**Kick-off: indoor mobile robot with UWB positioning module**

Our research group needs its own carrier for navigation and sensing experiments. Laser mapping alone drifts in long, plain corridors. The robot must therefore carry an ultra-wideband (UWB) and camera module that corrects its position to within 100 mm. We will build about 20 a year, for ourselves and partner laboratories.

**Work**
- Carry 20 kg on top. Our experiment boxes cover up to 200 x 300 mm and bolt down with M6 screws on a 180 x 270 mm pattern.
- Drive at 1 m/s, cross door sills of 10 mm, and turn on the spot in a 900 mm aisle.
- Run five hours on a charge and recharge overnight.
- Give the mapping sensor a free view of at least 240 degrees, low enough to see boxes and feet.

**Limits**
- At most 560 mm wide, 630 mm long and 720 mm high with antennas up, to pass between and under our benches.
- At most 50 kg empty, so that two people can lift it into a van.
- People will lean on it: allow 200 N on any top edge.

**Safety**
- It works among trained laboratory staff, on dry, level, dusty floors in heated rooms.
- It must stop before it reaches a person standing ahead, and stop on a touch when it creeps up to a dock.
- It needs an emergency stop that a palm can strike.
- Switched off, it must hold still by itself, yet one person must be able to push it away.

**Upkeep**
- We repair it ourselves with hand tools. Wheels, drives and battery must come out without stripping the body.

Cost matters moderately. This is a middle-priced laboratory machine: good bought components are fine, but money tied up in tooling is not. Processes and suppliers are open.

---

**What the sill and the aisle demand**

The robot comes to about 42 kg empty, so 62 kg or 608 N laden. The sill is the hard case. A 75 mm castor meeting a 10 mm step needs a push of 25.5/27.5 = 0.93 times its load. A 50 mm castor would need 1.33 times.

The aisle decides where the drive wheels go. At the brief's size limits, wheels near the rear end sweep a circle of 1.24 m. Wheels in the middle sweep 0.84 m. So two driven wheels sit at mid-length, with a castor near each corner. The finished outline, with its rounded bumpers, sweeps 0.73 m.

**Keeping the driven tyres on the floor**

Six wheels on a rigid plate would leave the drives hanging in any hollow, so each drive is sprung, with 10 mm of travel each way. A trailing arm would be simple. But 90 N of traction acting 75 mm below the pivot of a 100 mm arm shifts the tyre load by 68 N, up or down with direction. I choose a carrier that slides on two vertical 12 mm posts.

Two springs of 1.64 N/mm, compressed 34 mm, give 112 N. The unit's own 4 kg adds 39 N, so each tyre carries about 150 N. At a friction of 0.6 the pair grips with 180 N. The castors then carry 308 N laden. If one pair takes 60% of that, the sill needs 185 x 0.93, or about 172 N. With 50 mm castors it would need 246 N and the robot would stick.

The tyre's load acts 37 mm outside the posts. The payload stands 40 mm to the right, so on a crest the right drive may carry 608/2 + 196 x 40/370 = 325 N. A sideways skid adds 195 N at the floor, 155 mm below the upper bushes. Together they put (325 x 37 + 195 x 155)/46/2 = 459 N on each lower ball bush, against 510 N static: a thin margin, for a rare case, and gone above a friction of 0.69. If the tyres prove to grip better, the bushes need a higher rating. Even without a skid, plain bushes at a friction of 0.2 would hold back about a third of the tyre's load. Rubber buffers end the travel.

**Torque and the wheel's own bearings**

A 24 V, 100 W motor with a 20:1 gearbox gives 5 N m rated and 10 N m peak at 150 rpm. On a 150 mm wheel that is 1.18 m/s. The 172 N sill takes 6.5 N m per wheel, within the peak.

The wheel's load stays off the gearbox's shaft. A C45 axle runs in two 25 x 37 x 7 bearings in the carrier, and the gearbox shaft only turns it through a key. The tyre stands 29 mm outside the outer bearing, which sees (325 x 44.3 + 195 x 75)/15 = 1,935 N in a skid on a crest, against about 2,600 N static. The aluminium hub carries a polyurethane tyre and comes off with four M6 screws, while the axle stays in place.

**A slot for the scanner to look through**

A scanner on the deck would look over boxes, and the payload would block it. Two corner scanners would cover everything at twice the price. Instead the body has two tiers, joined by a narrower core in the rear half. The scanner stands in the nose and looks through the gap, about 250 mm above the floor. The core's front corners lie 180 mm aside and 238 mm behind it, or 37 degrees from straight back. A 270 degree scanner is blind within 45 degrees, so the core stays hidden.

**Carrying the overhang**

The price of the gap is an upper tier that overhangs forward. Base, waist and deck are 9.53 mm 6061 plates. Two plate cheeks bridge the motor opening and hold the waist just behind mid-length; profile posts do the rest. With 200 N on the front edge, the waist's side strips alone would see 200 x 253/(2 x 48.5 x 9.53²/6) = 34 MPa. The plates' edges also take the M3 threads for the covers.

The payload sits on a removable 3 mm hatch, 40 mm right of the centre line, clear of the module's leads. Fore and aft, its centre lies in line with the cheeks.

**Shapes for twenty a year**

Moulds and castings would never pay. Covers are 1.52 mm 5052 sheet, laser-cut, rolled at the corners and powder-coated. Their holes for the screws into the frame are slots, which absorb the rolling error. Brackets are laser-cut and bent. Carriers, bridges and post feet are milled; axles, hubs and spacers are turned; guide posts are turned and ground. The module's housing, its tray, the stop cups and the antenna cradles are printed in PA12.

**Power and stopping**

At a mean draw of 100 W, five hours take 500 Wh. The lithium iron phosphate battery holds 614 Wh, lies low behind the axle and charges at 8 A.

A safety controller watches the stop button on each side, the scanner's field, the switching edges of the front and rear bumpers and both wheel speeds. From 1.18 m/s the robot needs 0.12 m to react and 1.18²/(2 x 2) = 0.35 m to brake. The field reaches 0.6 m. In reverse, and when docking with the field off, speed is capped at 0.08 m/s. Either way, the robot then stops within the edge's 6 mm of give: 4 mm in 50 ms, then 1 mm of skid. Spring-applied brakes hold it when off; a held release button lifts them for pushing.

**The positioning module**

The module stands at the front of the deck with its own computer, depth camera, radio board and two folding antennas. Camera and radio sit on one tray, so the lid lifts off bare. A hood on the tray leads the fan's warm air out at the rear, away from the camera.

**Leads that move**

Motor and encoder leads rise in a bow to a fixed tie bar, and the bow takes up the suspension's travel. The drive supply leads lie tied flat to the right cheek, 13 mm from the moving carrier. Through the shelf, most power passes on the right and most signals on the left.

**Building and repairing it**

Each drive is built on the bench and goes in from below on four screws. Castors and bumpers follow, then the electrics, the battery, the core, the upper frame, the deck with its module, and the covers. Later, with the robot raised, a wheel comes off after its cap and four screws; the brake release lets it turn until each cap screw shows below the skirt. The battery slides out behind the service panel once its rear stop is removed.

**Check against the brief**

- Position within 100 mm: to be tested.
- Payload 20 kg on the M6 pattern: met. As a point load in mid-hatch it sags the sheet about 1.5 mm. A strip 180 mm wide alone would see 196 x 338/4/(180 x 3.04²/6) = 60 MPa; 5052-H32 yields at 193 MPa.
- Speed: met, 1.18 m/s against 1 m/s.
- Sill of 10 mm: to be tested. The margin is 180 N against 172 N at mid-travel. The drive wheels themselves need a friction of 37.4/65 = 0.58 to climb a square edge. If they slip, they need a softer tyre.
- Dusty floors: the ball bushes are sealed; the grip is to be tested. Braking at 2 m/s² takes a friction of 62 x 2/300 = 0.41, and below 0.3 the stop takes more than 0.6 m, so the field must reach further.
- Aisle: met, 0.73 m of 0.9 m.
- Five hours: to be tested on real duty. Overnight charge: met, 24 Ah / 8 A = 3 h.
- Free view: met, 270 degrees against 240. Low enough for boxes and feet: missed in part. The beam runs 250 mm above the floor, so it meets shins and taller boxes but passes over feet and low boxes. Short-range sensors in the lower covers must watch the floor over 240 degrees; their number has to be worked out.
- Size: met, 508 x 596 x 650 mm of 560 x 630 x 720 mm, with a bumper at each end. Mass: about 42 kg by estimate, to be weighed.
- Leaning load: met for 200 N pressing down, missed for 200 N pushing level. On one front corner, a single strip takes nearly all of it and sees about 70 MPa, well below the yield of 6061-T6. A level push of 200 N at deck height could tip the empty robot sideways. With the castors turned inward, 141 mm from the centre line, 412 x 141/491 = 118 N is enough. That is more than the fifth of its weight, 82 N, that floor-standing laboratory equipment usually has to bear, and leaning on the near edge at 45 degrees leaves it standing: 141 N x 0.491 m = 69 N m against 412 x 0.141 + 141 x 0.366 = 110 N m. Lengthwise, with the castors turned in to 180 mm, 151 N tips it. A label on each side of the deck warns against pushing it sideways, but the miss stays open: the robot needs supports at least 200 x 491/412 = 238 mm from its middle that still clear the sill. Their layout has to be worked out.
- Stop before a person: missed in part and otherwise to be tested; calculated at 0.47 m against 0.6 m. The scanner has no safety certificate, so the robot must stay among trained staff. Training will not stop it if the scanner fails: a certified safety scanner must take its place, at a higher price. Even small ones measure about 80 mm, so the nose needs a wider notch and the ledge prop must move back. The prop's front leg stands only 5.5 mm ahead of the motor controller, so a new layout of the nose has to be worked out.
- Stop on touch: to be tested, front and rear. Without an edge at the rear, the robot could pin a leg against a wall even in its slow reverse.
- Emergency stop: met, with a 40 mm button on each side, 8 mm proud of its cup and 400 mm above the floor. One on the left alone would be out of reach from the right.
- Holding: met. Each brake holds 1 N m x 20/0.075 m = 267 N at its tyre, which skids at 90 N. Pushing: missed in part and otherwise to be tested, since one hand must hold a button 270 mm above the floor. It works only with the main breaker on, both stop buttons released and some charge in the battery; otherwise the brakes cannot be lifted. They need a mechanical release with a handle at deck height that springs back; its linkage, which must follow the suspension and unhook from below when a drive comes out, has to be worked out.
- Upkeep with hand tools: met for wheels and battery, missed for the drives. A drive drops out on four screws, but its leads must first be unplugged at the motor controller, behind the lower covers, and at the power board, under the hatch. These leads need in-line plugs within reach from below. The battery tray roofs the motor opening, so the plugs' place and the slack in the leads have to be worked out.
- Cost: not costed; parts and working hours must be priced before release.

One more weak spot: the air round the module's camera may run 8 K above the room. Such cameras are often limited to 35 °C, which would then be reached in a 27 °C room. This needs a test and, if it proves true, larger air slots above the camera.

The model that follows doesn't yet have the supports against tipping, the short-range sensors, the certified scanner, the mechanical brake release and the drives' in-line plugs. All of them hold up its release.

design.py (build123d, millimetres) builds the pieces and their assembly, and ends with product, the parts list, where each made piece names the folder of its shop programs. Its other words: bodies: what moves as one, the first standing still; joins: how the copies of a body hold; joints: a tree, each at 0 in the pose drawn; stops: copies that meet at the end of a range; couples: gears, screws, belts and cables; rolls: how it runs on the floor; springs: their two ends; cables: drawn only; order: each copy with the way it comes from, and how far; show: about six seconds of the product at work; along: threaded on before the wire is fixed; carries: the load of its use; yearly: how many are made in a year; spec: the ratings, loads, sizes and flows of such a product; drives: what moves each axis; tools: tool points with their payload; unit: two parts of one bought reducer or screw; tolerances: datums, sizes and fits that matter, by piece. Part 1 of 4:

FILE: design.py
"""Indoor differential-drive robot with a UWB and vision positioning module. The front is -y, the robot's left is +x."""
import math

from build123d import *


# ---- Stock
SKIN = 1.52  # covers
BRACKET = 2.28
SHEET = 3.04
PLATE = 9.53
SKIN_BEND, BRACKET_BEND = 2, 2.5  # inside radii

# ---- Screws, by thread
PITCH = {3: 0.5, 4: 0.7, 5: 0.8, 6: 1, 10: 1.5}
CLEAR = {3: 3.4, 4: 4.5, 5: 5.5, 6: 6.6}
SUNK = {3: 6.72, 5: 11.2}  # ISO 10642 heads
CLINCH_HOLE = {3: 4.2, 4: 5.4, 6: 8.7}
COVER_SLOT = 1.4  # the covers' holes are this much longer round the body, to take up the rolling
TAPPED = {3: (8, 11), 5: (14, 18), 6: (12, 16)}  # blind holes: depth of thread, depth of drill
GROMMET_HOLE = 20

# ---- Body
WIDTH, LENGTH, CORNER = 450, 540, 40
HALF_W, HALF_L = WIDTH / 2, LENGTH / 2
IN_W, IN_L = HALF_W - SKIN, HALF_L - SKIN  # inside the covers
BASE_Z = 100
POST_L = 181
BASE_TOP = BASE_Z + PLATE
WAIST_Z = BASE_TOP + POST_L
WAIST_TOP = WAIST_Z + PLATE
DECK_Z = WAIST_TOP + POST_L
DECK_TOP = DECK_Z + PLATE
SHELF_TOP = WAIST_TOP + SHEET
SKIRT_Z, NOSE_Z, LEDGE_Z, UPPER_Z = 97, 237, 195, 290
RAMP_FROM, RAMP_TO = -150, 3
LOWER_GAP, UPPER_GAP = 3, 0.6  # seams on the centre line
CORE_W, CORE_Z, CORE_TOP = 360, 195.5, 289.6
DOOR_W = 280  # rear service opening
FRONT_SCREW_X, REAR_SCREW_X, LOWER_SEAM_X, UPPER_SEAM_X = 135, 160, 7, 5
SIDE_SCREW_Y = 172
SEAM_PLATE_Z, SEAM_PLATE = 194, (44, 24)
STRAP_Z, STRAP_L, STRAP_W = 335, 140, 28
STRAP_SCREW_Z = (342, 411)
VENT = (5, 40, 12, 8)  # slot width, length, pitch and count at the rear
VENT_X, VENT_Z = 85, 420
CLIP_Y, CLIP_Z = 102, 334.5  # two screws in the left side
CLIP_REACH = 12.5  # they hold the clips of the switches' leads

# ---- Frame
PROFILE = 20  # T-slot profile, slot 5
SLOT, SLOT_LIP, SLOT_DEEP, SLOT_WIDE = 5, 1.8, 6.3, 11
REAR_POST_X, REAR_POST_Y = DOOR_W / 2, IN_L - PROFILE / 2
UPPER_POSTS = [(s * x, y) for s in (1, -1) for x, y in ((150, -240), (203, 35), (150, 240))]
CHEEK_X, CHEEK_FOOT, CHEEK_BAR, CHEEK_BACK = 110, 110, 25, 62
CHEEK_FOOT_Y, CHEEK_TOP_Y = (-95, -52, 52, 95), (15, 48)
CORE_SCREW_Z, CORE_SLOT_Z, SKIRT_SLOT_Z, DOOR_SLOT_Z = 207, 245, 170, (150, 265)
REAR_POST_HOLES = [(s * REAR_POST_X + d, REAR_POST_Y) for s in (1, -1) for d in (-PROFILE / 2, PROFILE / 2)]
WAIST_FRAME_HOLES = REAR_POST_HOLES + [(s * CHEEK_X, y) for s in (1, -1) for y in CHEEK_TOP_Y]
WAIST_WINDOWS = [(-97.5, 350, 165), (34, 176, 48), (140, 350, 130)]  # y, width, length
SHELF_W, SHELF_FRONT, SHELF_BACK = 378, -193, 218
SHELF_HOLES = [(s * 182, y) for s in (1, -1) for y in (-186, 0, 211)]
SHELF_GROMMETS = [(x, 34) for x in (-68, -40, 40, 68)]  # power on the right, signals on the left

# ---- Deck
HATCH_W, HATCH_L, HATCH_Y, HATCH_R, REBATE, HATCH_PLAY = 364, 364, 34, 20, 13, 0.6
HATCH_HOLES = [(x, HATCH_Y + y) for a in (1, -1) for b in (1, -1) for x, y in ((a * (HATCH_W / 2 - 6.5), b * 110), (a * 110, b * (HATCH_L / 2 - 6.5)))]
HATCH_GROMMET = (120, 120)
LABEL, LABEL_T, LABELS = (24, 100), 0.5, [(s * 203, 120) for s in (1, -1)]  # they warn against a push from the side
LOAD_AT, LOAD_PITCH = (-40, 20), (180, 270)  # four M6 nuts for a payload of 200 x 300, which stands clear of the module's leads and their grommet

# ---- Bumper
BUMPER_X, BUMPER_Y, BUMPER_END, BUMPER_R = 243, -287, -115, 55  # outside of the band
BUMPER_TOP, BAND_H, RUBBER_H, RUBBER_T = 95, 16, 17, 11
BUMPER_IN_X, BUMPER_IN_Y = 207.5, -251
BUMPER_HOLES = [(s * x, e * y) for e in (1, -1) for s in (1, -1) for x, y in ((100, -259), (216, -215), (216, -135))]  # six at the front, then six at the rear
EDGE_GLAND = (186, -128)  # the front switching edge's lead passes the base here
EDGE_LINK = [(-186, -128), (-186, 128)]  # and here the lead from the front edge to the rear one

# ---- Castors
CASTOR_X, CASTOR_Y = 171, 210
CASTOR_D, CASTOR_W, CASTOR_TRAIL, CASTOR_HUB, CASTOR_T, CASTOR_AXLE = 75, 30, 30, 34, 2.5, 8
CASTOR_PLATE, CASTOR_PITCH = (67, 77), (51.5, 61.5)  # the long side lies across the robot, so that the screws clear the fork
CASTORS = [(s * CASTOR_X, e * CASTOR_Y) for e in (-1, 1) for s in (1, -1)]
CASTOR_HOLES = [(x + a * CASTOR_PITCH[1] / 2, y + b * CASTOR_PITCH[0] / 2) for x, y in CASTORS for a in (1, -1) for b in (1, -1)]

# ---- Drive wheels. Along the axle, sizes count outward from the carrier's inner face
WHEEL_D, WHEEL_W, RIM_D = 150, 40, 136
CARRIER_X, CARRIER_T = 134, 28
WHEEL_IN = CARRIER_T + 3
WHEEL_OUT = WHEEL_IN + WHEEL_W
HUB_WEB, HUB_POCKET, CAP_D, CAP_PCD = 10, 112, 128, 120
REGISTER_D, REGISTER_PLAY, REGISTER_DEEP, AXLE_FLANGE_T, WHEEL_PCD = 56, 0.03, 4, 6, 42  # the wheel's seat on its axle, H7/f7
AXLE_END = WHEEL_IN + REGISTER_DEEP
BEARING_D, BEARING_OD, BEARING_W = 25, 37, 7  # 6805
PILOT_D, PILOT_H, FLANGE_PCD = 40, 3, 70  # gearbox face
SPACER_L, SPACER_PLAY, END_FLOAT = 8, 0.1, 0.2  # the inner spacer alone sets the bearings apart; their outer rings float between lip and pilot
BEARING_AT = (PILOT_H + END_FLOAT, PILOT_H + END_FLOAT + BEARING_W + SPACER_L)
JOURNAL_D, SHOULDER_D, LIP_D = BEARING_D + 0.01, 28.5, 33.5  # journal k6
CLIP_GROOVE, CLIP_SLOT, CLIP_T = 23.9, 1.3, 1.2  # DIN 471
SHAFT_D, KEY_W, KEY_L, KEY_AT, KEYWAY_TO = 14, 5, 20, 17, 9.3  # DIN 6885
MOTOR_DROP, GEARBOX_W, GEARBOX_END, MOTOR_W, MOTOR_NECK = 13, 68, -39, 60, -60  # the motor's axis lies under the axle
MOTOR_D, MOTOR_END, BRAKE_D, BRAKE_END, ENCODER_D, ENCODER_END = 58, -85, 56, -110, 44, -122
RATIO = 20

# ---- Suspension
TRAVEL, BUFFER_T, BUFFER_D = 10, 3, 25
GUIDE_D, GUIDE_PLAY, GUIDE_Y, GUIDE_SEAT = 12, 0.01, 52, 3  # posts h6
GUIDE_SEAT_D = GUIDE_D + 0.06
GUIDE_X = CARRIER_X + CARRIER_T / 2
BUSH_OD, BUSH_L, BUSH_PRESS, BUSH_BORE = 19, 28, 0.04, GUIDE_D + 0.04  # drawn-cup linear ball bush KH1228, held by its press fit
STEM_W, YOKE_W, YOKE_H = GEARBOX_W, 132, 76
STEM_LOW = -MOTOR_DROP - GEARBOX_W / 2
FOOT_DROP = 19
FOOT_TOP = BASE_Z - FOOT_DROP
YOKE_Z = FOOT_TOP + BUFFER_T + TRAVEL
YOKE_TOP = YOKE_Z + YOKE_H
BRIDGE_Z = YOKE_TOP + TRAVEL + BUFFER_T
GUIDE_L = BRIDGE_Z - FOOT_TOP + 2 * GUIDE_SEAT
# Two springs of 1.64 N/mm and the unit's own weight put 150 N on each tyre: 180 N of grip, where a 10 mm sill takes 172 N laden
# Empty, the castors keep a quarter of the weight, and stay down when it brakes at 2 m/s2
SPRING_Y, SPRING_OD, SPRING_WIRE, SPRING_COILS, SPRING_FREE, SPRING_SEAT, SPRING_POCKET = 20, 18, 1.7, 12, 78, 19, 30
SHIM, SHIMS = (18, 12, 1), 2  # DIN 988 rings under each spring set the preload: none to six, each adding 1.6 N
SHIM_Z = YOKE_TOP - SPRING_POCKET
SPRING_Z = SHIM_Z + SHIMS * SHIM[2]
SPRING_L = BRIDGE_Z + GUIDE_SEAT - SPRING_Z
GUIDES = [(s * GUIDE_X, e * GUIDE_Y) for s in (1, -1) for e in (1, -1)]
SPRINGS = [(s * GUIDE_X, e * SPRING_Y) for s in (1, -1) for e in (1, -1)]
FOOT_FROM, FOOT_STEP, FOOT_TO, FOOT_SCREWS = -14, 17, 52, (28, 43)  # from the post, away from the axle
FOOT_COUNTERBORE, FOOT_R = 11.5, 5
MOTOR_SLOT, YOKE_SLOT, WHEEL_SLOT = 76, YOKE_W + 6, 158
WHEEL_ROOM = (WHEEL_IN - 3.5, WHEEL_OUT + REGISTER_DEEP + 3)  # the wheel draws off its seat and drops out
ARCH_X, ARCH_W, ARCH_L, ARCH_H, ARCH_FOOT = 193, 58, 170, 60, 22
ARCH_HOLES = [(s * ARCH_X, e * (ARCH_L / 2 + 14)) for s in (1, -1) for e in (1, -1)]

# ---- Ledge prop and tie bar
PROP_LEGS, PROP_BAR, PROP_END, PROP_GAP = (-188, -65), 18, -12, 0.5
TIE_BAR_Y, TIE_BAR_W, TIE_BAR_H, TIE_BAR_L, TIE_BAR_FOOT = -46, 140, 68, 14, 22
TIE_BAR_HOLES = [(s * (TIE_BAR_W / 2 + 14), TIE_BAR_Y) for s in (1, -1)]
TIE_BAR_TOP = BASE_TOP + TIE_BAR_H
TIE_X, TIE_SPAN, TIE_W, TIE_T = 34, 13, 3.6, 1.2
# The drive's supply leads are tied flat to the right cheek, one above the other
SUPPLY_D, SUPPLY_H, SUPPLY_TIES, TIE_HOLE, TIE_HOLE_PITCH = 6, 25, (74, 0, -68), 5, 16.4

# ---- Sensors
SCANNER_Y, SCANNER_Z, SCANNER_W, SCANNER_H, SCANNER_PITCH = -238, 201, 50, 69, 40
NOTCH_W, NOTCH_BACK = 66, -200
STAND_W, STAND_FOOT = 100, 22  # scanner bracket
STAND_HOLES = [(s * (STAND_W / 2 + 14), SCANNER_Y + e * 12) for s in (1, -1) for e in (1, -1)]
SCANNER_GLAND, SCANNER_LEAD = (-45, -203), (9, -206)
SCANNER_LAMP = (20, -20, 34)
CAMERA_W, CAMERA_H, CAMERA_D, CAMERA_BASELINE = 124, 29, 26, 95
GLASS_W, GLASS_H, LENS_D = 114, 19.5, 10
LENS_X, PROJECTOR_X = (-CAMERA_BASELINE / 2, -11.5, CAMERA_BASELINE / 2), 10.5
CAMERA_Z, CAMERA_Y, CAMERA_SLOT = 318.5, -IN_L + 0.2, (125, 26)
CAMERA_FOOT_HOLES = [(s * 40, CAMERA_Y + CAMERA_D + 19) for s in (1, -1)]

# ---- Antennas
BLADE_X, BLADE_Z, BLADE_ANGLE = 69, 376, 33
BLADE_FROM, BLADE_TO, BLADE_W, BLADE_LIFT, BLADE_TOP = 15, 121, 19, 2.5, 12.5
CRADLE_L, CRADLE_W, CRADLE_TOP, CRADLE_CAP = 125, 29, 9, 13.5
SMA_D, SMA_HOLE = 6.35, 6.5  # 1/4-36 thread
WHIP_KNUCKLE, WHIP_L, WHIP_LEAN = 33, 126, 2.5
WHIP_RINGS = (32, 37, 42)

# ---- Switches
POWER_Y, POWER_Z, BUTTON_HOLE = -60, 435, 22.3
STOP_Y, STOP_Z = 186, 399
CUP_FLANGE, CUP_W, CUP_R, CUP_DEEP, CUP_WALL, CUP_PITCH, CUP_FLARE = 78, 64, 10, 29, 2, 68, 1.5  # the head stands 8 proud, for a flat palm and for twisting
CUP_FLOOR, KEY_NOTCH = 4, (24.1, 3.2)  # IEC 60947-5-1 hole with its key notch
# The rear switches stand on a fixed panel, sunk within the body's outline; the rear bumper meets a wall first
PANEL_W, PANEL_Y, PANEL_Z, PANEL_FLANGE = 236, 244, 249.5, 22
ROW_Z, BREAKER_X, FUSE_X, CHARGE_X, RESET_X, RELEASE_X = 270, -78, -38, -4, 42, 80
BREAKER_HOLE, CHARGE_HOLE = 12.2, 20.2
PANEL_HOLES = [(x, PANEL_Y - 14) for x in (-107, 18, 107)]

# ---- Positioning module, about its own middle on the deck
MODULE_Y, MODULE_W, MODULE_D, MODULE_H, MODULE_R = -210, 180, 112, 72.5, 6
MODULE_WALL, MODULE_FOOT, MODULE_SPLIT = 3, 2, 38.5
RECESS_W, RECESS_D, RECESS_TOP = 138, 14, 18.5
MODULE_WINDOW = (114, 20)
MODULE_SLOT_X, MODULE_SLOT_Z, MODULE_SLOT = 42.5, 58, (42, 4.5)
MODULE_CAMERA_Y = -MODULE_D / 2 + MODULE_WALL + 0.6
WHIP_Y, WHIP_Z = 35, 33
MODULE_MOUNTS = [(a * 70, b * 22) for a in (1, -1) for b in (1, -1)]
LID_SCREWS = [(a * 82.5, b * 48.5) for a in (1, -1) for b in (1, -1)]
LID_SCREW_Z = 30.5
MODULE_GROMMET = (56, 20)  # x and z in the rear wall
SADDLE_Y, SADDLE_W, SADDLE_TOP, SADDLE_ROOF = 42, 9, 17.5, 3  # the module's leads are tied to it
LIP_INSET, LIP_H, LIP_PLAY = 1.9, 2, 0.6
BOARD_T = 1.6
COMPUTER_Y, COMPUTER_Z, COMPUTER = -2.5, 11.5, (124, 72)
COMPUTER_HOLES = [(a * x, y) for a in (1, -1) for x, y in ((57, -28), (30, 28))]  # out of every plug's way
FAN_Y, FAN_W = 10, 40
# Service ports in the recess: middle (x, z) and size of each window
NETWORK_WINDOW, CARD_WINDOW, USB_WINDOW = ((-38, 11.75), (23, 13.5)), ((30, 16), (55, 2.5)), ((37.5, 15), (39, 7))
USB_PITCH = 18
# Sockets for the module's own leads face the rear, with room for their plugs: middle (x, z), body, mouth
INNER_Y, SPI_HEADER, MOUTH_DEEP = 2, (0, -18), 10
INNER_SOCKETS = {"network": ((44, 19.85), (16, 13.5), (11.9, 9)), "12 V": ((57.5, 18.6), (9, 11), (6.3, 6.3)), "camera": ((-45, 19.1), (14.5, 12), (12.5, 5.1))}
USB_SHELL, USB_GRIP = (12, 4.5, 12), (16, 8, 28)  # USB-A plug of the camera's lead
# A tray on four posts of the base carries camera and radio, so that all is wired in the open and the lid lifts off bare
CARRY_Z, CARRY_T, CARRY_W, CARRY_BACK, CARRY_SEAT, CARRY_PLAY = 49, 4, 170, 33, 2, 1
CARRY_POSTS, CARRY_POST_D = [(a * 78, y) for a in (1, -1) for y in (-14, 20)], 10
LUG_T, LUG_W, SPI_SLOT = 4, 26, (24, 8)
# The fan draws through the sink; a collar and a hood on the tray lead its air out through the lid's rear wall
HOOD_W, HOOD_H, HOOD_WALL, COLLAR_W, COLLAR_H, OUTLET_H = 33, 13.5, 2, FAN_W + 2, 2, 5.5
HOOD_Z = CARRY_Z + CARRY_T
UWB_MIDDLE, UWB_Z, UWB_BOARD, UWB_PITCH = (-46, 4), 57, (44, 48), (36, 40)

# ---- Battery and electrics
BATTERY_Y, BATTERY = 147, (180, 170, 135)
BATTERY_Z = BASE_TOP + BRACKET
TRAY_W, TRAY_FRONT, TRAY_BACK, TRAY_H = 190, -MOTOR_SLOT / 2, 255, 25  # its nose roofs the motor opening
LEAD_SLOT_X, LEAD_SLOT = 38, (62, 22)
STOP_W, STOP_FOOT, STOP_H, STOP_SLOT = 60, 23, 28, 8
HOOP_W, HOOP_L, HOOP_FOOT, HOOP_PLAY = 196, 30, 22, 1.5
HOOP_H = BRACKET + BATTERY[2] + HOOP_PLAY + BRACKET
PAD_T, PAD_SQUEEZE, PAD_H = 6, 2, 20  # on the front stop; the rear stop pushes the battery into it
STOP_BACKS = {1: BATTERY_Y + BATTERY[1] / 2, -1: BATTERY_Y - BATTERY[1] / 2 - PAD_T + PAD_SQUEEZE}
STOP_HOLES = [(s * 18, y + e * 15) for e, y in STOP_BACKS.items() for s in (1, -1)]
HOOP_HOLES = [(s * (HOOP_W / 2 + 14), BATTERY_Y) for s in (1, -1)]
EAR = 2  # mounting flange of the bought boxes
# bought boxes: middle, case size, holes about the middle
CONTROLLER = ((0, -125), (130, 97, 34), [(a * 72, b * 35) for a in (1, -1) for b in (1, -1)])
CONTACTOR = (None, (34, 34, 40), [(0, 24), (0, -24)])
CONTACTORS = [(-142, -143), (-102, -143)]
RESISTOR = ((-108, -202), (28, 16, 15), [(21, 0), (-21, 0)])
BLOCK = ((-165, 190), (40, 60, 32), [(0, 38), (0, -38)])
BLOCK_ROWS, BLOCK_WAYS = {"+": 10, "-": -10}, (-21, -7, 7, 21)
SAFETY = ((135, 30), (70, 96, 45), [(0, 55), (0, -55)])
SAFETY_PORTS = {"contactor A": (-20, -27), "contactor B": (-20, -9), "enable": (-20, 9), "edge": (-20, 27),
                "scanner": (0, -27), "speed": (0, 27), "board": (20, -27), "reset": (20, -9), "charger": (20, 9), "stop": (20, 27)}
PC = ((-75, -105), (160, 125, 55), [(a * 88, b * 45) for a in (1, -1) for b in (1, -1)])
ROUTER = ((80, 140), (100, 80, 28), [(57, 0), (-57, 0)])
CONVERTER = (None, (58, 58, 26), [(0, 36), (0, -36)])
CONVERTERS = [(-130, 140), (-55, 140)]
FUSES = ((-135, 82), (44, 28, 24), [(28, 0), (-28, 0)])
FUSE_WAYS = {"supply": -15, "computer": 0, "module": 15}
IMU = ((0, 34), (26, 24, 14), [(19, 0), (-19, 0)])
POWER_BOARD_AT, POWER_BOARD, POWER_BOARD_PITCH, STANDOFF_L = (105, -102), (130, 100), (120, 90), 10
POWER_BOARD_Z = WAIST_TOP + STANDOFF_L

UP, DOWN, FRONT, REAR, LEFT, RIGHT = (0, 0, 1), (0, 0, -1), (0, -1, 0), (0, 1, 0), (1, 0, 0), (-1, 0, 0)
ON = (Align.CENTER, Align.CENTER, Align.MIN)
UNDER = (Align.CENTER, Align.CENTER, Align.MAX)


# ======================================================================== helpers
def facing(point, way):
    """A place whose z axis points the given way."""
    return Plane(point, z_dir=way).location


def level(points, z, way=UP):
    return [facing((x, y, z), way) for x, y in points]


def grid(pitch, middle=(0, 0)):
    return [(middle[0] + a * pitch[0] / 2, middle[1] + b * pitch[1] / 2) for a in (1, -1) for b in (1, -1)]


def holes_of(box, *middles):
    return [(mx + x, my + y) for mx, my in middles or [box[0]] for x, y in box[2]]


def tapped_hole(m):
    """A blind thread at its major diameter, with the tap drill running on."""
    thread, drilled = TAPPED[m]
    Cylinder(m / 2, thread, align=UNDER, mode=Mode.SUBTRACT)
    Cylinder((m - PITCH[m]) / 2, drilled, align=UNDER, mode=Mode.SUBTRACT)


def sunk_hole(m, depth):
    Cylinder(CLEAR[m] / 2, depth, align=UNDER, mode=Mode.SUBTRACT)
    Cone(CLEAR[m] / 2, SUNK[m] / 2, (SUNK[m] - CLEAR[m]) / 2, align=UNDER, mode=Mode.SUBTRACT)


class Fold:
    """The section of a bent sheet: corners of its middle line in a plane, thickness and inside radius."""

    def __init__(self, plane, corners, thickness, radius):
        self.plane, self.thickness, self.radius = plane, thickness, radius
        self.corners = [Vector(*c) for c in corners]
        self.ways = [(b - a).normalized() for a, b in zip(self.corners, self.corners[1:])]
        self.turns = [math.atan2(a.cross(b).Z, a.dot(b)) for a, b in zip(self.ways, self.ways[1:])]
        backs = [0, *((radius + thickness / 2) * math.tan(abs(t) / 2) for t in self.turns), 0]
        self.flats = [(self.corners[k] + w * backs[k], self.corners[k + 1] - w * backs[k + 1]) for k, w in enumerate(self.ways)]

    def face(self):
        sides = []
        for side in (self.thickness / 2, -self.thickness / 2):
            runs = [(a + Vector(-w.Y, w.X) * side, b + Vector(-w.Y, w.X) * side) for (a, b), w in zip(self.flats, self.ways)]
            arcs = [Edge.make_tangent_arc(p[1], w, q[0]) for p, q, w in zip(runs, runs[1:], self.ways)]
            sides.append((runs[0][0], runs[-1][1], [Edge.make_line(*r) for r in runs] + arcs))
        (a0, a1, one), (b0, b1, other) = sides
        return self.plane * Face(Wire([*one, *other, Edge.make_line(a0, b0), Edge.make_line(a1, b1)]))


def hat(width, height, foot):
    """Top-hat section, standing on z = 0."""
    x, t = width / 2 - BRACKET / 2, BRACKET / 2
    return Fold(Plane.XZ, [(-width / 2 - foot, t), (-x, t), (-x, height - t), (x, height - t), (x, t), (width / 2 + foot, t)], BRACKET, BRACKET_BEND)


def angle(foot, height):
    """Angle section with its back on y = 0 and its foot toward +y."""
    return Fold(Plane.YZ, [(foot, BRACKET / 2), (BRACKET / 2, BRACKET / 2), (BRACKET / 2, height)], BRACKET, BRACKET_BEND)


def wrap(side, front_x, rear_x):
    """Plan of a cover half, from the front seam round one side to the rear."""
    x, y = side * (HALF_W - SKIN / 2), HALF_L - SKIN / 2
    return Fold(Plane.XY, [(side * front_x, -y), (x, -y), (x, y), (side * rear_x, y)], SKIN, CORNER - SKIN)


def both_sides(spots):
    """Screws in a plate's edge, mirrored about the centre line: (x, y, way out)."""
    return [(s * x, y, (s * way[0], way[1], 0)) for s in (1, -1) for x, y, way in spots]


BASE_EDGE = both_sides([(LOWER_SEAM_X, -IN_L, FRONT), (FRONT_SCREW_X, -IN_L, FRONT), (REAR_SCREW_X, IN_L, REAR)])
UPPER_ENDS = [(UPPER_SEAM_X, -IN_L, FRONT), (FRONT_SCREW_X, -IN_L, FRONT), (UPPER_SEAM_X, IN_L, REAR), (REAR_SCREW_X, IN_L, REAR)]
WAIST_EDGE = both_sides(UPPER_ENDS + [(IN_W, -SIDE_SCREW_Y, LEFT), (IN_W, SIDE_SCREW_Y, LEFT)])
DECK_EDGE = both_sides(UPPER_ENDS + [(IN_W, 0, LEFT)])


def edge_places(spots, z, out=0):
    return [facing(Vector(x, y, z) + Vector(way) * out, way) for x, y, way in spots]


FOOT_HOLES = [(x, y + math.copysign(d, y)) for x, y in GUIDES for d in FOOT_SCREWS]
BASE_FRAME_HOLES = REAR_POST_HOLES + [(s * CHEEK_X, y) for s in (1, -1) for y in CHEEK_FOOT_Y] + [(0, y) for y in PROP_LEGS]
BAY_HOLES = holes_of(CONTROLLER) + holes_of(CONTACTOR, *CONTACTORS) + holes_of(RESISTOR) + holes_of(BLOCK)
BASE_TAPS = {4: STAND_HOLES + STOP_HOLES + HOOP_HOLES + TIE_BAR_HOLES + ARCH_HOLES + BAY_HOLES, 5: BUMPER_HOLES, 6: CASTOR_HOLES + FOOT_HOLES, 10: [EDGE_GLAND, *EDGE_LINK]}
WAIST_TAPS = {4: SHELF_HOLES + CAMERA_FOOT_HOLES + PANEL_HOLES, 10: [SCANNER_GLAND]}
LEAD_HOLE, LEAD_MOUTH = 6, 8
SHELF_NUTS = holes_of(PC) + holes_of(ROUTER) + holes_of(CONVERTER, *CONVERTERS) + holes_of(IMU) + holes_of(SAFETY) + holes_of(FUSES)
LOAD_HOLES, UWB_HOLES = grid(LOAD_PITCH, LOAD_AT), grid(UWB_PITCH, UWB_MIDDLE)
STANDOFFS = grid(POWER_BOARD_PITCH, POWER_BOARD_AT)
DECK_MODULE_HOLES = [(x, MODULE_Y + y) for x, y in MODULE_MOUNTS]

LOWER_FOLD = {s: wrap(s, LOWER_GAP / 2, DOOR_W / 2 + 0.5) for s in (1, -1)}
UPPER_FOLD = {s: wrap(s, UPPER_GAP / 2, UPPER_GAP / 2) for s in (1, -1)}
LEDGE_FOLD = Fold(Plane.YZ, [(y, z - SKIN / 2 - LEDGE_Z) for y, z in ((-IN_L, NOSE_Z), (RAMP_FROM, NOSE_Z), (RAMP_TO, LEDGE_Z), (IN_L, LEDGE_Z))], SKIN, SKIN_BEND)
CORE_HALF = [((CORE_W - SKIN) / 2, SKIN / 2), ((CORE_W - SKIN) / 2, HALF_L - SKIN / 2), (DOOR_W / 2 + 0.5, HALF_L - SKIN / 2)]
CORE_FOLD = Fold(Plane.XY, [(-x, y) for x, y in CORE_HALF[::-1]] + CORE_HALF, SKIN, SKIN_BEND)
BAND_HALF = [(BUMPER_X - SHEET / 2, BUMPER_Y + SHEET / 2), (BUMPER_X - SHEET / 2, BUMPER_END)]
BAND_FOLD = Fold(Plane.XY, [(-x, y) for x, y in BAND_HALF[::-1]] + BAND_HALF, SHEET, BUMPER_R - SHEET)
STAND_FOLD = hat(STAND_W, SCANNER_Z - BASE_TOP, STAND_FOOT)
HOOP_FOLD = hat(HOOP_W, HOOP_H, HOOP_FOOT)
TIE_BAR_FOLD = hat(TIE_BAR_W, TIE_BAR_H, TIE_BAR_FOOT)
ARCH_FOLD = hat(ARCH_L, ARCH_H, ARCH_FOOT)
PANEL_FOLD = Fold(Plane.YZ, [(-PANEL_FLANGE, WAIST_Z - SKIN / 2 - ROW_Z), (-SKIN / 2, WAIST_Z - SKIN / 2 - ROW_Z), (-SKIN / 2, PANEL_Z + SKIN / 2 - ROW_Z),
                             (IN_L - 0.5 - PANEL_Y, PANEL_Z + SKIN / 2 - ROW_Z)], SKIN, SKIN_BEND)
TRAY_HALF = [((TRAY_W - BRACKET) / 2, BRACKET / 2), ((TRAY_W - BRACKET) / 2, TRAY_H)]
TRAY_FOLD = Fold(Plane.XZ, [(-x, z) for x, z in TRAY_HALF[::-1]] + TRAY_HALF, BRACKET, BRACKET_BEND)
STOP_FOLD = angle(STOP_FOOT, STOP_H)
CAMERA_FOLD = angle(27, 28)

# Places of the screws that pass through the covers, on the covers' outer faces
LOWER_SCREWS = edge_places(BASE_EDGE, BASE_Z + PLATE / 2, SKIN) + [facing((s * LOWER_SEAM_X, -HALF_L, SEAM_PLATE_Z), FRONT) for s in (1, -1)]
STRAP_SCREWS = [facing((UPPER_SEAM_X, e * HALF_L, z), (0, e, 0)) for e in (-1, 1) for z in STRAP_SCREW_Z]
UPPER_SCREWS = edge_places(WAIST_EDGE, WAIST_Z + PLATE / 2, SKIN) + edge_places(DECK_EDGE, DECK_Z + PLATE / 2, SKIN)
CORE_SCREWS = [facing((s * CHEEK_X, 0, CORE_SCREW_Z), FRONT) for s in (1, -1)]
CORE_SLOTS, SKIRT_SLOTS = ([facing((s * (REAR_POST_X + PROFILE / 2), HALF_L, z), REAR) for s in (1, -1)] for z in (CORE_SLOT_Z, SKIRT_SLOT_Z))
DOOR_SLOTS = [facing((s * (REAR_POST_X - PROFILE / 2), HALF_L, z), REAR) for z in DOOR_SLOT_Z for s in (1, -1)]
BLADES = [Plane((s * BLADE_X, -HALF_L, BLADE_Z), (s * math.cos(math.radians(BLADE_ANGLE)), 0, math.sin(math.radians(BLADE_ANGLE))), FRONT).location for s in (1, -1)]
STOPS = {s: Plane((s * HALF_W, STOP_Y, STOP_Z), (0, s, 0), (s, 0, 0)).location for s in (1, -1)}
POWER_AT = Plane((HALF_W, POWER_Y, POWER_Z), REAR, LEFT).location
CLIP_SCREWS = [Plane((HALF_W, e * CLIP_Y, CLIP_Z), REAR, LEFT).location for e in (1, -1)]
CUP_SCREWS = {s: [stop * Pos(x, y) for x, y in grid((CUP_PITCH, CUP_PITCH))] for s, stop in STOPS.items()}


def lowered(places, z):
    return [Pos(0, 0, -z) * p for p in places]


# ======================================================================== frame
def make_base_plate():
    with BuildPart() as plate:
        with BuildSketch():
            RectangleRounded(2 * IN_W, 2 * IN_L, CORNER)
            with BuildSketch(mode=Mode.SUBTRACT) as opening:  # the drive units go in through it from below
                Rectangle(2 * (CARRIER_X + WHEEL_OUT), MOTOR_SLOT)
                with GridLocations(2 * CARRIER_X + sum(WHEEL_ROOM), 0, 2, 1):
                    Rectangle(WHEEL_ROOM[1] - WHEEL_ROOM[0], WHEEL_SLOT)
                with GridLocations(2 * GUIDE_X, 0, 2, 1):
                    Rectangle(CARRIER_T + 6, YOKE_SLOT)
                fillet(opening.vertices(), 4)
        extrude(amount=PLATE)
        for m, points in BASE_TAPS.items():
            with Locations(*level(points, PLATE)):
                Hole(m / 2)
        with Locations(*level(BASE_FRAME_HOLES, 0, DOWN)):
            sunk_hole(5, PLATE)
        with Locations(*edge_places(BASE_EDGE, PLATE / 2)):
            tapped_hole(3)
    return plate.part


def make_waist_plate():
    with BuildPart() as plate:
        with BuildSketch():
            RectangleRounded(2 * IN_W, 2 * IN_L, CORNER)
            for y, width, length in WAIST_WINDOWS:
                with Locations((0, y)):
                    RectangleRounded(width, length, 8, mode=Mode.SUBTRACT)
        extrude(amount=PLATE)
        for m, points in WAIST_TAPS.items():
            with Locations(*level(points, PLATE)):
                Hole(m / 2)
        with Locations(*level([SCANNER_LEAD], PLATE), *level([SCANNER_LEAD], 0, DOWN)):
            CounterSinkHole(LEAD_HOLE / 2, LEAD_MOUTH / 2, PLATE, 90)
        with Locations(*level(WAIST_FRAME_HOLES, PLATE), *level(UPPER_POSTS, 0, DOWN)):
            sunk_hole(5, PLATE)
        with Locations(*edge_places(WAIST_EDGE, PLATE / 2)):
            tapped_hole(3)
    return plate.part


def make_deck():
    with BuildPart() as deck:
        with BuildSketch():
            RectangleRounded(2 * IN_W, 2 * IN_L, CORNER - SKIN)
            with Locations((0, HATCH_Y)):
                RectangleRounded(HATCH_W - 2 * REBATE, HATCH_L - 2 * REBATE, HATCH_R - REBATE, mode=Mode.SUBTRACT)
        extrude(amount=PLATE)
        with BuildSketch(Plane.XY.offset(PLATE)):  # rebate for the hatch
            with Locations((0, HATCH_Y)):
                RectangleRounded(HATCH_W + 2 * HATCH_PLAY, HATCH_L + 2 * HATCH_PLAY, HATCH_R + HATCH_PLAY)
        extrude(amount=-SHEET, mode=Mode.SUBTRACT)
        with Locations(*level(HATCH_HOLES, PLATE)):
            Hole(3 / 2)
        with Locations(*level(DECK_MODULE_HOLES, PLATE)):
            Hole(CLEAR[4] / 2)
        with Locations(*level(UPPER_POSTS, PLATE)):
            sunk_hole(5, PLATE)
        with Locations(*edge_places(DECK_EDGE, PLATE / 2)):
            tapped_hole(3)
    return deck.part


def make_hatch():
    with BuildPart() as hatch:
        with BuildSketch():
            with Locations((0, HATCH_Y)):
                RectangleRounded(HATCH_W, HATCH_L, HATCH_R)
            with Locations(HATCH_GROMMET):
                Circle(GROMMET_HOLE / 2, mode=Mode.SUBTRACT)
            with Locations(*LOAD_HOLES):
                Circle(CLINCH_HOLE[6] / 2, mode=Mode.SUBTRACT)
        extrude(amount=SHEET)
        with Locations(*level(HATCH_HOLES, SHEET)):
            sunk_hole(3, SHEET)
    return hatch.part


def make_warning_label():
    with BuildPart() as label:
        with BuildSketch():
            RectangleRounded(*LABEL, 2)
        extrude(amount=LABEL_T)
    return label.part


def make_shelf():
    with BuildPart() as shelf:
        with BuildSketch():
            with Locations((0, (SHELF_FRONT + SHELF_BACK) / 2)):
                RectangleRounded(SHELF_W, SHELF_BACK - SHELF_FRONT, 6)
            for d, points in ((CLEAR[4], SHELF_HOLES), (CLINCH_HOLE[4], SHELF_NUTS), (CLINCH_HOLE[3], STANDOFFS), (GROMMET_HOLE, SHELF_GROMMETS)):
                with Locations(*points):
                    Circle(d / 2, mode=Mode.SUBTRACT)
        extrude(amount=SHEET)
    return shelf.part


CHEEK_TAPS = [facing((y, 0, PLATE / 2), FRONT) for y in CHEEK_FOOT_Y] + [facing((y, POST_L, PLATE / 2), REAR) for y in CHEEK_TOP_Y]
CHEEK_CORE_TAP = facing((SKIN, CORE_SCREW_Z - BASE_TOP, PLATE / 2), RIGHT)
CHEEK_TIE_HOLES = level([(y, SUPPLY_H + e * TIE_HOLE_PITCH / 2) for y in SUPPLY_TIES for e in (1, -1)], PLATE)


def make_cheek():
    """Bridges the motor opening and carries the overhanging upper tier."""
    arch, knee = MOTOR_SLOT / 2, 65
    with BuildPart() as cheek:
        with BuildSketch() as outline:
            Polygon((-CHEEK_FOOT, 0), (-arch, 0), (10 - arch, 10), (arch - 10, 10), (arch, 0), (CHEEK_FOOT, 0), (CHEEK_FOOT, CHEEK_BAR),
                    (CHEEK_BACK, knee), (CHEEK_BACK, POST_L), (SKIN, POST_L), (SKIN, knee), (-CHEEK_FOOT, CHEEK_BAR), align=None)
            fillet(outline.vertices().filter_by_position(Axis.Y, 5, knee + 1), 10)
        extrude(amount=PLATE)
        with Locations(*CHEEK_TAPS):
            tapped_hole(5)
        with Locations(CHEEK_CORE_TAP):
            tapped_hole(3)
        with Locations(*CHEEK_TIE_HOLES):
            Hole(TIE_HOLE / 2)
    return cheek.part


PROP_TAPS = [facing((y, 0, PLATE / 2), FRONT) for y in PROP_LEGS]


def make_ledge_prop():
    """Stands astride the motor controller, under the free edges of both ledges."""
    def top(y):
        return NOSE_Z - SKIN - PROP_GAP - BASE_TOP - max(0, y - RAMP_FROM) * (NOSE_Z - LEDGE_Z) / (RAMP_TO - RAMP_FROM)

    (a, b), (c, d) = ((y - PROP_BAR / 2, y + PROP_BAR / 2) for y in PROP_LEGS)
    with BuildPart() as prop:
        with BuildSketch() as outline:
            Polygon((a, 0), (b, 0), (b, top(b) - PROP_BAR), (RAMP_FROM, top(b) - PROP_BAR), (c, top(c) - PROP_BAR), (c, 0), (d, 0), (d, top(PROP_END) - 12),
                    (PROP_END, top(PROP_END) - 12), (PROP_END, top(PROP_END)), (RAMP_FROM, top(a)), (a, top(a)), align=None)
            fillet(outline.vertices().filter_by_position(Axis.Y, 1, POST_L), 4)
        extrude(amount=PLATE)
        with Locations(*PROP_TAPS):
            tapped_hole(5)
    return prop.part


def post_cores(cells):
    return [((k - (cells - 1) / 2) * PROFILE, 0) for k in range(cells)]


def post_section(cells):
    """T-slot profile of 20 x 20 or 20 x 40, slot 5."""
    half = [(SLOT / 2, 0), (SLOT / 2, -SLOT_LIP), (SLOT_WIDE / 2, -SLOT_LIP), (SLOT_WIDE / 2, 3 - SLOT_DEEP), (SLOT / 2, -SLOT_DEEP)]
    slots = [Location((x, e * PROFILE / 2), 90 - 90 * e) for x, _ in post_cores(cells) for e in (1, -1)] + [Location((e * cells * PROFILE / 2, 0), -90 * e) for e in (1, -1)]
    with BuildSketch() as section:
        RectangleRounded(cells * PROFILE, PROFILE, 1.5)
        with Locations(*slots):
            Polygon(*[(-x, y) for x, y in half], *half[::-1], align=None, mode=Mode.SUBTRACT)
        with Locations(*post_cores(cells)):
            Circle((5 - PITCH[5]) / 2, mode=Mode.SUBTRACT)
        if cells > 1:
            RectangleRounded(5.6, 16, 1, mode=Mode.SUBTRACT)
    return section.sketch


def make_post(cells):
    section = post_section(cells)
    with BuildPart() as post:
        extrude(section, POST_L, dir=UP)
        with Locations(*level(post_cores(cells), POST_L), *level(post_cores(cells), 0, DOWN)):
            tapped_hole(5)
    return post.part


def make_rear_post():
    return make_post(2)


def make_upper_post():
    return make_post(1)


# ======================================================================== covers
def lying(places):
    """Sketch planes on an upright wall, with x level."""
    return [Plane(p.position, Vector(UP).cross(p.z_axis.direction), p.z_axis.direction) for p in places]


def make_lower_cover(side):
    section = LOWER_FOLD[side].face()
    with BuildPart() as cover:
        extrude(section, NOSE_Z - SKIRT_Z, dir=UP)
        with BuildSketch(Plane.YZ.offset(-WIDTH)):  # ramp down from the nose to the rear ledge
            Polygon(*[(y, z - SKIRT_Z) for y, z in ((RAMP_FROM, NOSE_Z), (RAMP_TO, LEDGE_Z), (LENGTH, LEDGE_Z), (LENGTH, NOSE_Z))], align=None)
        extrude(amount=2 * WIDTH, mode=Mode.SUBTRACT)
        for m, places in ((3, LOWER_SCREWS), (4, SKIRT_SLOTS)):
            with BuildSketch(*lying(lowered(places, SKIRT_Z))):
                SlotOverall(CLEAR[m] + COVER_SLOT, CLEAR[m])
            extrude(amount=-SKIN, mode=Mode.SUBTRACT)
    return cover.part


def make_lower_cover_left():
    return make_lower_cover(1)


def make_lower_cover_right():
    return make_lower_cover(-1)


def make_ledge(side):
    section = LEDGE_FOLD.face()
    slope = math.degrees(math.atan2(NOSE_Z - LEDGE_Z, RAMP_TO - RAMP_FROM))
    with BuildPart() as ledge:
        extrude(section, IN_W, dir=(side, 0, 0))
        with BuildSketch():
            RectangleRounded(2 * IN_W, 2 * IN_L, CORNER - SKIN)
            Rectangle(LOWER_GAP, LENGTH, mode=Mode.SUBTRACT)
            with Locations((0, -HALF_L)):  # notch for the scanner
                RectangleRounded(NOTCH_W, 2 * (NOTCH_BACK + HALF_L), 3, mode=Mode.SUBTRACT)
        extrude(amount=POST_L, both=True, mode=Mode.INTERSECT)
        with Locations(Location((0, -1, 0), (-slope, 0, 0))):  # the core stands here
            Box(CORE_W + 2, LENGTH, LENGTH, align=(Align.CENTER, Align.MIN, Align.CENTER), mode=Mode.SUBTRACT)
    return ledge.part


def make_ledge_left():
    return make_ledge(1)


def make_ledge_right():
    return make_ledge(-1)


def make_seam_plate():
    """Welded behind the right half; both halves are screwed to it."""
    with BuildPart() as plate:
        with BuildSketch():
            RectangleRounded(*SEAM_PLATE, 2)
            with GridLocations(2 * LOWER_SEAM_X, 0, 2, 1):
                Circle(CLINCH_HOLE[3] / 2, mode=Mode.SUBTRACT)
        extrude(amount=BRACKET)
    return plate.part


def make_core():
    section = CORE_FOLD.face()
    with BuildPart() as core:
        extrude(section, CORE_TOP - CORE_Z, dir=UP)
        with Locations(*lowered(CORE_SCREWS, CORE_Z)):
            Hole(CLEAR[3] / 2, SKIN)
        with BuildSketch(*lying(lowered(CORE_SLOTS, CORE_Z))):
            SlotOverall(CLEAR[4] + COVER_SLOT, CLEAR[4])
        extrude(amount=-SKIN, mode=Mode.SUBTRACT)
    return core.part


def make_upper_cover(side):
    section = UPPER_FOLD[side].face()
    with BuildPart() as cover:
        extrude(section, DECK_TOP - UPPER_Z, dir=UP)
        with BuildSketch(*lying(lowered(UPPER_SCREWS + STRAP_SCREWS, UPPER_Z))):
            SlotOverall(CLEAR[3] + COVER_SLOT, CLEAR[3])
        extrude(amount=-SKIN, mode=Mode.SUBTRACT)
        with Locations(*lowered(BLADES, UPPER_Z)):
            Hole(SMA_HOLE / 2, SKIN)
        with BuildSketch(Plane.XZ.offset(HALF_L)):
            with Locations((0, CAMERA_Z - UPPER_Z)):
                SlotOverall(*CAMERA_SLOT)
        extrude(amount=-SKIN, mode=Mode.SUBTRACT)
        with BuildSketch(Plane.XZ.offset(-HALF_L)):
            with Locations((side * VENT_X, VENT_Z - UPPER_Z)):
                with GridLocations(VENT[2], 0, VENT[3], 1):
                    SlotOverall(VENT[1], VENT[0], rotation=90)
        extrude(amount=SKIN, mode=Mode.SUBTRACT)
        with Locations(*lowered(CUP_SCREWS[side], UPPER_Z)):
            Hole(CLINCH_HOLE[3] / 2, SKIN)
        with BuildSketch(*lowered([STOPS[side]], UPPER_Z)):
            RectangleRounded(CUP_W + 1, CUP_W + 1, CUP_R + 0.5)
        extrude(amount=-SKIN, mode=Mode.SUBTRACT)
        if side > 0:
            with Locations(*lowered([POWER_AT], UPPER_Z)):
                Hole(BUTTON_HOLE / 2, SKIN)
            with Locations(*lowered(CLIP_SCREWS, UPPER_Z)):
                Hole(CLEAR[3] / 2, SKIN)
    return cover.part


def make_upper_cover_left():
    return make_upper_cover(1)


def make_upper_cover_right():
    return make_upper_cover(-1)


def make_seam_strap():
    """Welded behind the right half; the left half is screwed to it."""
    with BuildPart() as strap:
        with BuildSketch():
            RectangleRounded(STRAP_W, STRAP_L, 2, align=(Align.CENTER, Align.MIN))
            with Locations(*[(UPPER_SEAM_X, z - STRAP_Z) for z in STRAP_SCREW_Z]):
                Circle(CLINCH_HOLE[3] / 2, mode=Mode.SUBTRACT)
        extrude(amount=BRACKET)
    return strap.part


def make_rear_door():
    """Drawn as seen from the front: x across, y up from its lower edge."""
    with BuildPart() as door:
        with BuildSketch():
            RectangleRounded(DOOR_W - 2, CORE_TOP - SKIRT_Z, 2, align=(Align.CENTER, Align.MIN))
            with Locations(*[(p.position.X, p.position.Z - SKIRT_Z) for p in DOOR_SLOTS]):
                Circle(CLEAR[4] / 2, mode=Mode.SUBTRACT)
            with Locations((0, PANEL_Z + SKIN - SKIRT_Z)):  # mouth of the switch recess
                RectangleRounded(PANEL_W, POST_L, 3, align=(Align.CENTER, Align.MIN), mode=Mode.SUBTRACT)
            with Locations((0, 70)):
                with GridLocations(VENT[2], 0, VENT[3], 1):
                    SlotOverall(VENT[1], VENT[0], rotation=90, mode=Mode.SUBTRACT)
        extrude(amount=SKIN)
    return door.part


def make_switch_panel():
    """Hangs under the waist plate, between the rear posts; the battery passes under its sill."""
    section = PANEL_FOLD.face()
    with BuildPart() as panel:
        extrude(section, PANEL_W / 2, both=True)
        for x, d in ((BREAKER_X, BREAKER_HOLE), (FUSE_X, BREAKER_HOLE), (CHARGE_X, CHARGE_HOLE), (RESET_X, BUTTON_HOLE), (RELEASE_X, BUTTON_HOLE)):
            with Locations(facing((x, 0, 0), REAR)):
                Hole(d / 2, SKIN)
        with Locations(*level([(x, y - PANEL_Y) for x, y in PANEL_HOLES], WAIST_Z - ROW_Z)):
            Hole(CLEAR[4] / 2, SKIN)
    return panel.part


def make_stop_cup():
    with BuildPart() as cup:
        with BuildSketch():
            RectangleRounded(CUP_FLANGE, CUP_FLANGE, 4)
        extrude(amount=CUP_WALL)
        with BuildSketch():
            RectangleRounded(CUP_W, CUP_W, CUP_R)
        extrude(amount=-CUP_DEEP - CUP_FLOOR)
        with BuildSketch(Plane.XY.offset(CUP_WALL)):
            RectangleRounded(CUP_W - 2 * CUP_WALL, CUP_W - 2 * CUP_WALL, CUP_R - CUP_WALL)
        extrude(amount=-CUP_DEEP - CUP_WALL, mode=Mode.SUBTRACT)
        chamfer(cup.faces().sort_by(Axis.Z)[-1].inner_wires()[0].edges(), CUP_FLARE)  # room for the fingers that twist the head
        Hole(BUTTON_HOLE / 2)
        with BuildSketch():  # keeps the switch from turning when its head is twisted
            Rectangle(KEY_NOTCH[1], KEY_NOTCH[0] - BUTTON_HOLE / 2, align=(Align.CENTER, Align.MIN))
        extrude(amount=-CUP_DEEP - CUP_FLOOR, mode=Mode.SUBTRACT)
        with GridLocations(CUP_PITCH, CUP_PITCH, 2, 2):
            Hole(CLEAR[3] / 2)
    return cup.part


def make_antenna_cradle():
    with BuildPart() as cradle:
        with BuildSketch(Plane.XY.offset(BLADE_LIFT)):
            Circle(CRADLE_W / 2)
            Rectangle(CRADLE_L, CRADLE_W, align=(Align.MIN, Align.CENTER))
        extrude(amount=CRADLE_TOP - BLADE_LIFT)
        with Locations((0, 0, CRADLE_TOP)):  # cap over the pivot
            Cylinder(CRADLE_W / 2 - 1, CRADLE_CAP - CRADLE_TOP, align=ON)
        fillet(cradle.edges().group_by(Axis.Z)[-1], 2)
        with Locations((BLADE_FROM - 1.5, 0, 0)):  # window for the blade
            Box(BLADE_TO - BLADE_FROM + 1.8, BLADE_W + 0.6, 2 * CRADLE_CAP, align=(Align.MIN, Align.CENTER, Align.MIN), mode=Mode.SUBTRACT)
        with BuildSketch():  # seat of the antenna's hub and neck
            Circle(7.3)
            Rectangle(BLADE_FROM, 9.6, align=(Align.MIN, Align.CENTER))
        extrude(amount=BLADE_TOP - 2, mode=Mode.SUBTRACT)
        with Locations((0, 0, CRADLE_TOP - 3)):  # slit
            Box(CRADLE_W + 1, 2, CRADLE_CAP, align=ON, mode=Mode.SUBTRACT)
    return cradle.part


# ======================================================================== bumper
def make_bumper_plate():
    with BuildPart() as plate:
        with BuildSketch() as outline:
            with Locations((0, BUMPER_END)):
                Rectangle(2 * BUMPER_X, BUMPER_END - BUMPER_Y, align=(Align.CENTER, Align.MAX))
            fillet(outline.vertices().group_by(Axis.Y)[0], BUMPER_R)
            with Locations((0, BUMPER_IN_Y)):
                RectangleRounded(2 * BUMPER_IN_X, LENGTH, 10, align=(Align.CENTER, Align.MIN), mode=Mode.SUBTRACT)
            with Locations(*BUMPER_HOLES[:6]):
                Circle(CLEAR[5] / 2, mode=Mode.SUBTRACT)
        extrude(amount=SHEET)
    return plate.part


def make_bumper_band():
    section = BAND_FOLD.face()
    with BuildPart() as band:
        extrude(section, BAND_H, dir=UP)
    return band.part


def make_bumper_rubber():
    """Hollow D-section, laid round the band."""
    with BuildPart() as rubber:
        with BuildLine() as run:
            FilletPolyline((-BUMPER_X, BUMPER_END), (-BUMPER_X, BUMPER_Y), (BUMPER_X, BUMPER_Y), (BUMPER_X, BUMPER_END), radius=BUMPER_R)
        with BuildSketch(Plane((-BUMPER_X, BUMPER_END, 0), RIGHT, REAR)):
            SlotOverall(2 * RUBBER_T, RUBBER_H)
            Rectangle(RUBBER_T, RUBBER_H, align=(Align.MIN, Align.CENTER), mode=Mode.INTERSECT)
            with Locations((RUBBER_T / 2 - 0.3, 0)):
                Circle(3, mode=Mode.SUBTRACT)
        sweep(path=run.line)
    return rubber.part

# ======================================================================== brackets
def make_scanner_bracket():
    section = STAND_FOLD.face()
    with BuildPart() as bracket:
        extrude(section, SCANNER_W / 2, both=True)
        with Locations(*grid((SCANNER_PITCH, SCANNER_PITCH))):
            Hole(CLEAR[3] / 2)
        with Locations(*[(x, y - SCANNER_Y) for x, y in STAND_HOLES]):
            Hole(CLEAR[4] / 2)
    return bracket.part


def make_camera_bracket():
    section = CAMERA_FOLD.face()
    with BuildPart() as bracket:
        extrude(section, CAMERA_W / 2 - 4, both=True)
        with Locations(*[facing((s * CAMERA_BASELINE / 2, 0, CAMERA_Z - WAIST_TOP), FRONT) for s in (1, -1)]):
            Hole(CLEAR[4] / 2, BRACKET)
        with Locations(*[(x, y - CAMERA_Y - CAMERA_D) for x, y in CAMERA_FOOT_HOLES]):
            Hole(CLEAR[4] / 2)
    return bracket.part


def make_battery_tray():
    section = TRAY_FOLD.face()
    with BuildPart() as tray:
        extrude(section, TRAY_BACK - TRAY_FRONT, dir=REAR)
        with Locations(*[(x, y - TRAY_FRONT) for x, y in STOP_HOLES]):
            Hole(CLEAR[4] / 2)
        with BuildSketch():  # the drives' leads and plugs come up through these
            with Locations((LEAD_SLOT_X, -TRAY_FRONT), (-LEAD_SLOT_X, -TRAY_FRONT)):
                SlotOverall(*LEAD_SLOT)
        extrude(amount=BRACKET, mode=Mode.SUBTRACT)
    return tray.part


def make_battery_stop():
    section = STOP_FOLD.face()
    with BuildPart() as stop:
        extrude(section, STOP_W / 2, both=True)
        with BuildSketch():  # set against the battery
            with Locations(*[(x, y - STOP_BACKS[1]) for x, y in STOP_HOLES[:2]]):
                SlotOverall(STOP_SLOT, CLEAR[4], rotation=90)
        extrude(amount=BRACKET, mode=Mode.SUBTRACT)
    return stop.part


def make_battery_strap():
    section = HOOP_FOLD.face()
    with BuildPart() as strap:
        extrude(section, HOOP_L / 2, both=True)
        with Locations(*[(x, 0) for x, _ in HOOP_HOLES]):
            Hole(CLEAR[4] / 2)
    return strap.part


def make_wheel_arch():
    """Keeps what the tyre throws out of the bay; the carrier shuts one side and the cover the other."""
    section = ARCH_FOLD.face()
    with BuildPart() as arch:
        extrude(section, ARCH_W / 2, both=True)
        with Locations(*[(y, 0) for _, y in ARCH_HOLES[:2]]):
            Hole(CLEAR[4] / 2)
    return arch.part


def make_tie_bar():
    section = TIE_BAR_FOLD.face()
    with BuildPart() as bar:
        extrude(section, TIE_BAR_L / 2, both=True)
        with Locations(*[(x, 0) for x, _ in TIE_BAR_HOLES]):
            Hole(CLEAR[4] / 2)
        with BuildSketch(Plane.XY.offset(TIE_BAR_H)):
            with Locations(*[(s * TIE_X + e * (TIE_SPAN + TIE_T) / 2, 0) for s in (1, -1) for e in (1, -1)]):
                SlotOverall(6.5, 3, rotation=90)
        extrude(amount=-BRACKET, mode=Mode.SUBTRACT)
    return bar.part


def make_battery_pad():
    with BuildPart() as pad:
        with BuildSketch():
            RectangleRounded(STOP_W - 4, PAD_H, 3)
        extrude(amount=PAD_T)
    return pad.part


# ======================================================================== drive units: z runs outward along the axle, y is up
MOTOR_AXIS = (0, -MOTOR_DROP)
FLANGE_HOLES = grid((FLANGE_PCD / math.sqrt(2),) * 2, MOTOR_AXIS)
YOKE_LOW, YOKE_HIGH = YOKE_Z - WHEEL_D / 2, YOKE_TOP - WHEEL_D / 2
CAP_HOLES = [(CAP_PCD / 2 * math.sin(math.radians(a)), CAP_PCD / 2 * math.cos(math.radians(a))) for a in (0, 120, 240)]
WHEEL_HOLES = grid((WHEEL_PCD / math.sqrt(2),) * 2)
LEAD_IN = 0.5


def carrier_outline():
    with BuildSketch() as outline:
        Polygon((-STEM_W / 2, STEM_LOW), (STEM_W / 2, STEM_LOW), (STEM_W / 2, YOKE_LOW), (YOKE_W / 2, YOKE_LOW), (YOKE_W / 2, YOKE_HIGH),
                (-YOKE_W / 2, YOKE_HIGH), (-YOKE_W / 2, YOKE_LOW), (-STEM_W / 2, YOKE_LOW), align=None)
        fillet([v for v in outline.vertices() if abs(v.X) < STEM_W / 2 + 1], 7)
        fillet([v for v in outline.vertices() if abs(v.X) > YOKE_W / 2 - 1], 2)
    return outline.sketch


def make_drive_carrier():
    outline = carrier_outline()
    with BuildPart() as carrier:
        extrude(outline, CARRIER_T, dir=UP)
        Hole(LIP_D / 2)
        Cylinder(BEARING_OD / 2, BEARING_AT[1] + BEARING_W, align=ON, mode=Mode.SUBTRACT)  # H7 for two 6805
        Cylinder(PILOT_D / 2, BEARING_AT[0], align=ON, mode=Mode.SUBTRACT)  # H7 for the gearbox pilot
        Cone(PILOT_D / 2 + LEAD_IN, PILOT_D / 2, LEAD_IN, align=ON, mode=Mode.SUBTRACT)
        with Locations(*level(FLANGE_HOLES, 0, DOWN)):
            tapped_hole(5)
        with Locations(*[facing((s * GUIDE_Y, YOKE_HIGH, CARRIER_T / 2), REAR) for s in (1, -1)]):
            CounterSinkHole(BUSH_OD / 2, BUSH_OD / 2 + LEAD_IN, YOKE_H, 90)  # H7 for the ball bushes
        with Locations(*[facing((s * SPRING_Y, YOKE_HIGH, CARRIER_T / 2), REAR) for s in (1, -1)]):
            Hole(SPRING_SEAT / 2, SPRING_POCKET)
    return carrier.part


def make_bridge():
    with BuildPart() as bridge:
        with BuildSketch():
            RectangleRounded(YOKE_W, CARRIER_T, 5)
        extrude(amount=PLATE)
        with Locations(*level([(GUIDE_Y, 0), (-GUIDE_Y, 0)], 0, DOWN)):
            CounterBoreHole(CLEAR[6] / 2, GUIDE_SEAT_D / 2, GUIDE_SEAT)
        with Locations(*level([(SPRING_Y, 0), (-SPRING_Y, 0)], 0, DOWN)):
            Hole(SPRING_SEAT / 2, GUIDE_SEAT)
    return bridge.part


def make_post_foot():
    """Carries a guide post, and is screwed under the base plate; its step lets the yoke reach down toward the axle."""
    with BuildPart() as foot:
        with BuildSketch():
            with Locations(((FOOT_FROM + FOOT_TO) / 2, 0)):
                RectangleRounded(FOOT_TO - FOOT_FROM, CARRIER_T, FOOT_R)
        extrude(amount=PLATE + FOOT_DROP)
        with Locations((FOOT_STEP, 0, PLATE)):
            Box(FOOT_STEP - FOOT_FROM, CARRIER_T, FOOT_DROP, align=(Align.MAX, Align.CENTER, Align.MIN), mode=Mode.SUBTRACT)
        with Locations((0, 0, PLATE)):
            CounterBoreHole(CLEAR[6] / 2, GUIDE_SEAT_D / 2, GUIDE_SEAT)
        with Locations(*level([(x, 0) for x in FOOT_SCREWS], 0, DOWN)):
            CounterBoreHole(CLEAR[6] / 2, FOOT_COUNTERBORE / 2, FOOT_DROP)
    return foot.part


def make_guide_post():
    with BuildPart() as post:
        Cylinder((GUIDE_D - GUIDE_PLAY) / 2, GUIDE_L, align=ON)
        chamfer(post.edges().filter_by(GeomType.CIRCLE), LEAD_IN)
        with Locations(facing((0, 0, GUIDE_L), UP), facing((0, 0, 0), DOWN)):
            tapped_hole(6)
    return post.part


def make_ring(outside, bore, height):
    with BuildPart() as ring:
        Cylinder(outside / 2, height, align=ON)
        Hole(bore / 2)
    return ring.part


def make_bearing_ring(outside, bore):
    with BuildPart() as ring:
        Cylinder(outside / 2, BEARING_W, align=ON)
        Hole(bore / 2)
        chamfer([e for e in ring.edges().filter_by(GeomType.CIRCLE) if round(2 * e.radius, 2) in (BEARING_D, BEARING_OD)], 0.3)
    return ring.part


def make_spring():
    return make_ring(SPRING_OD, SPRING_OD - 2 * SPRING_WIRE, SPRING_L)


def make_buffer():
    return make_ring(BUFFER_D, GUIDE_D - 0.4, BUFFER_T)
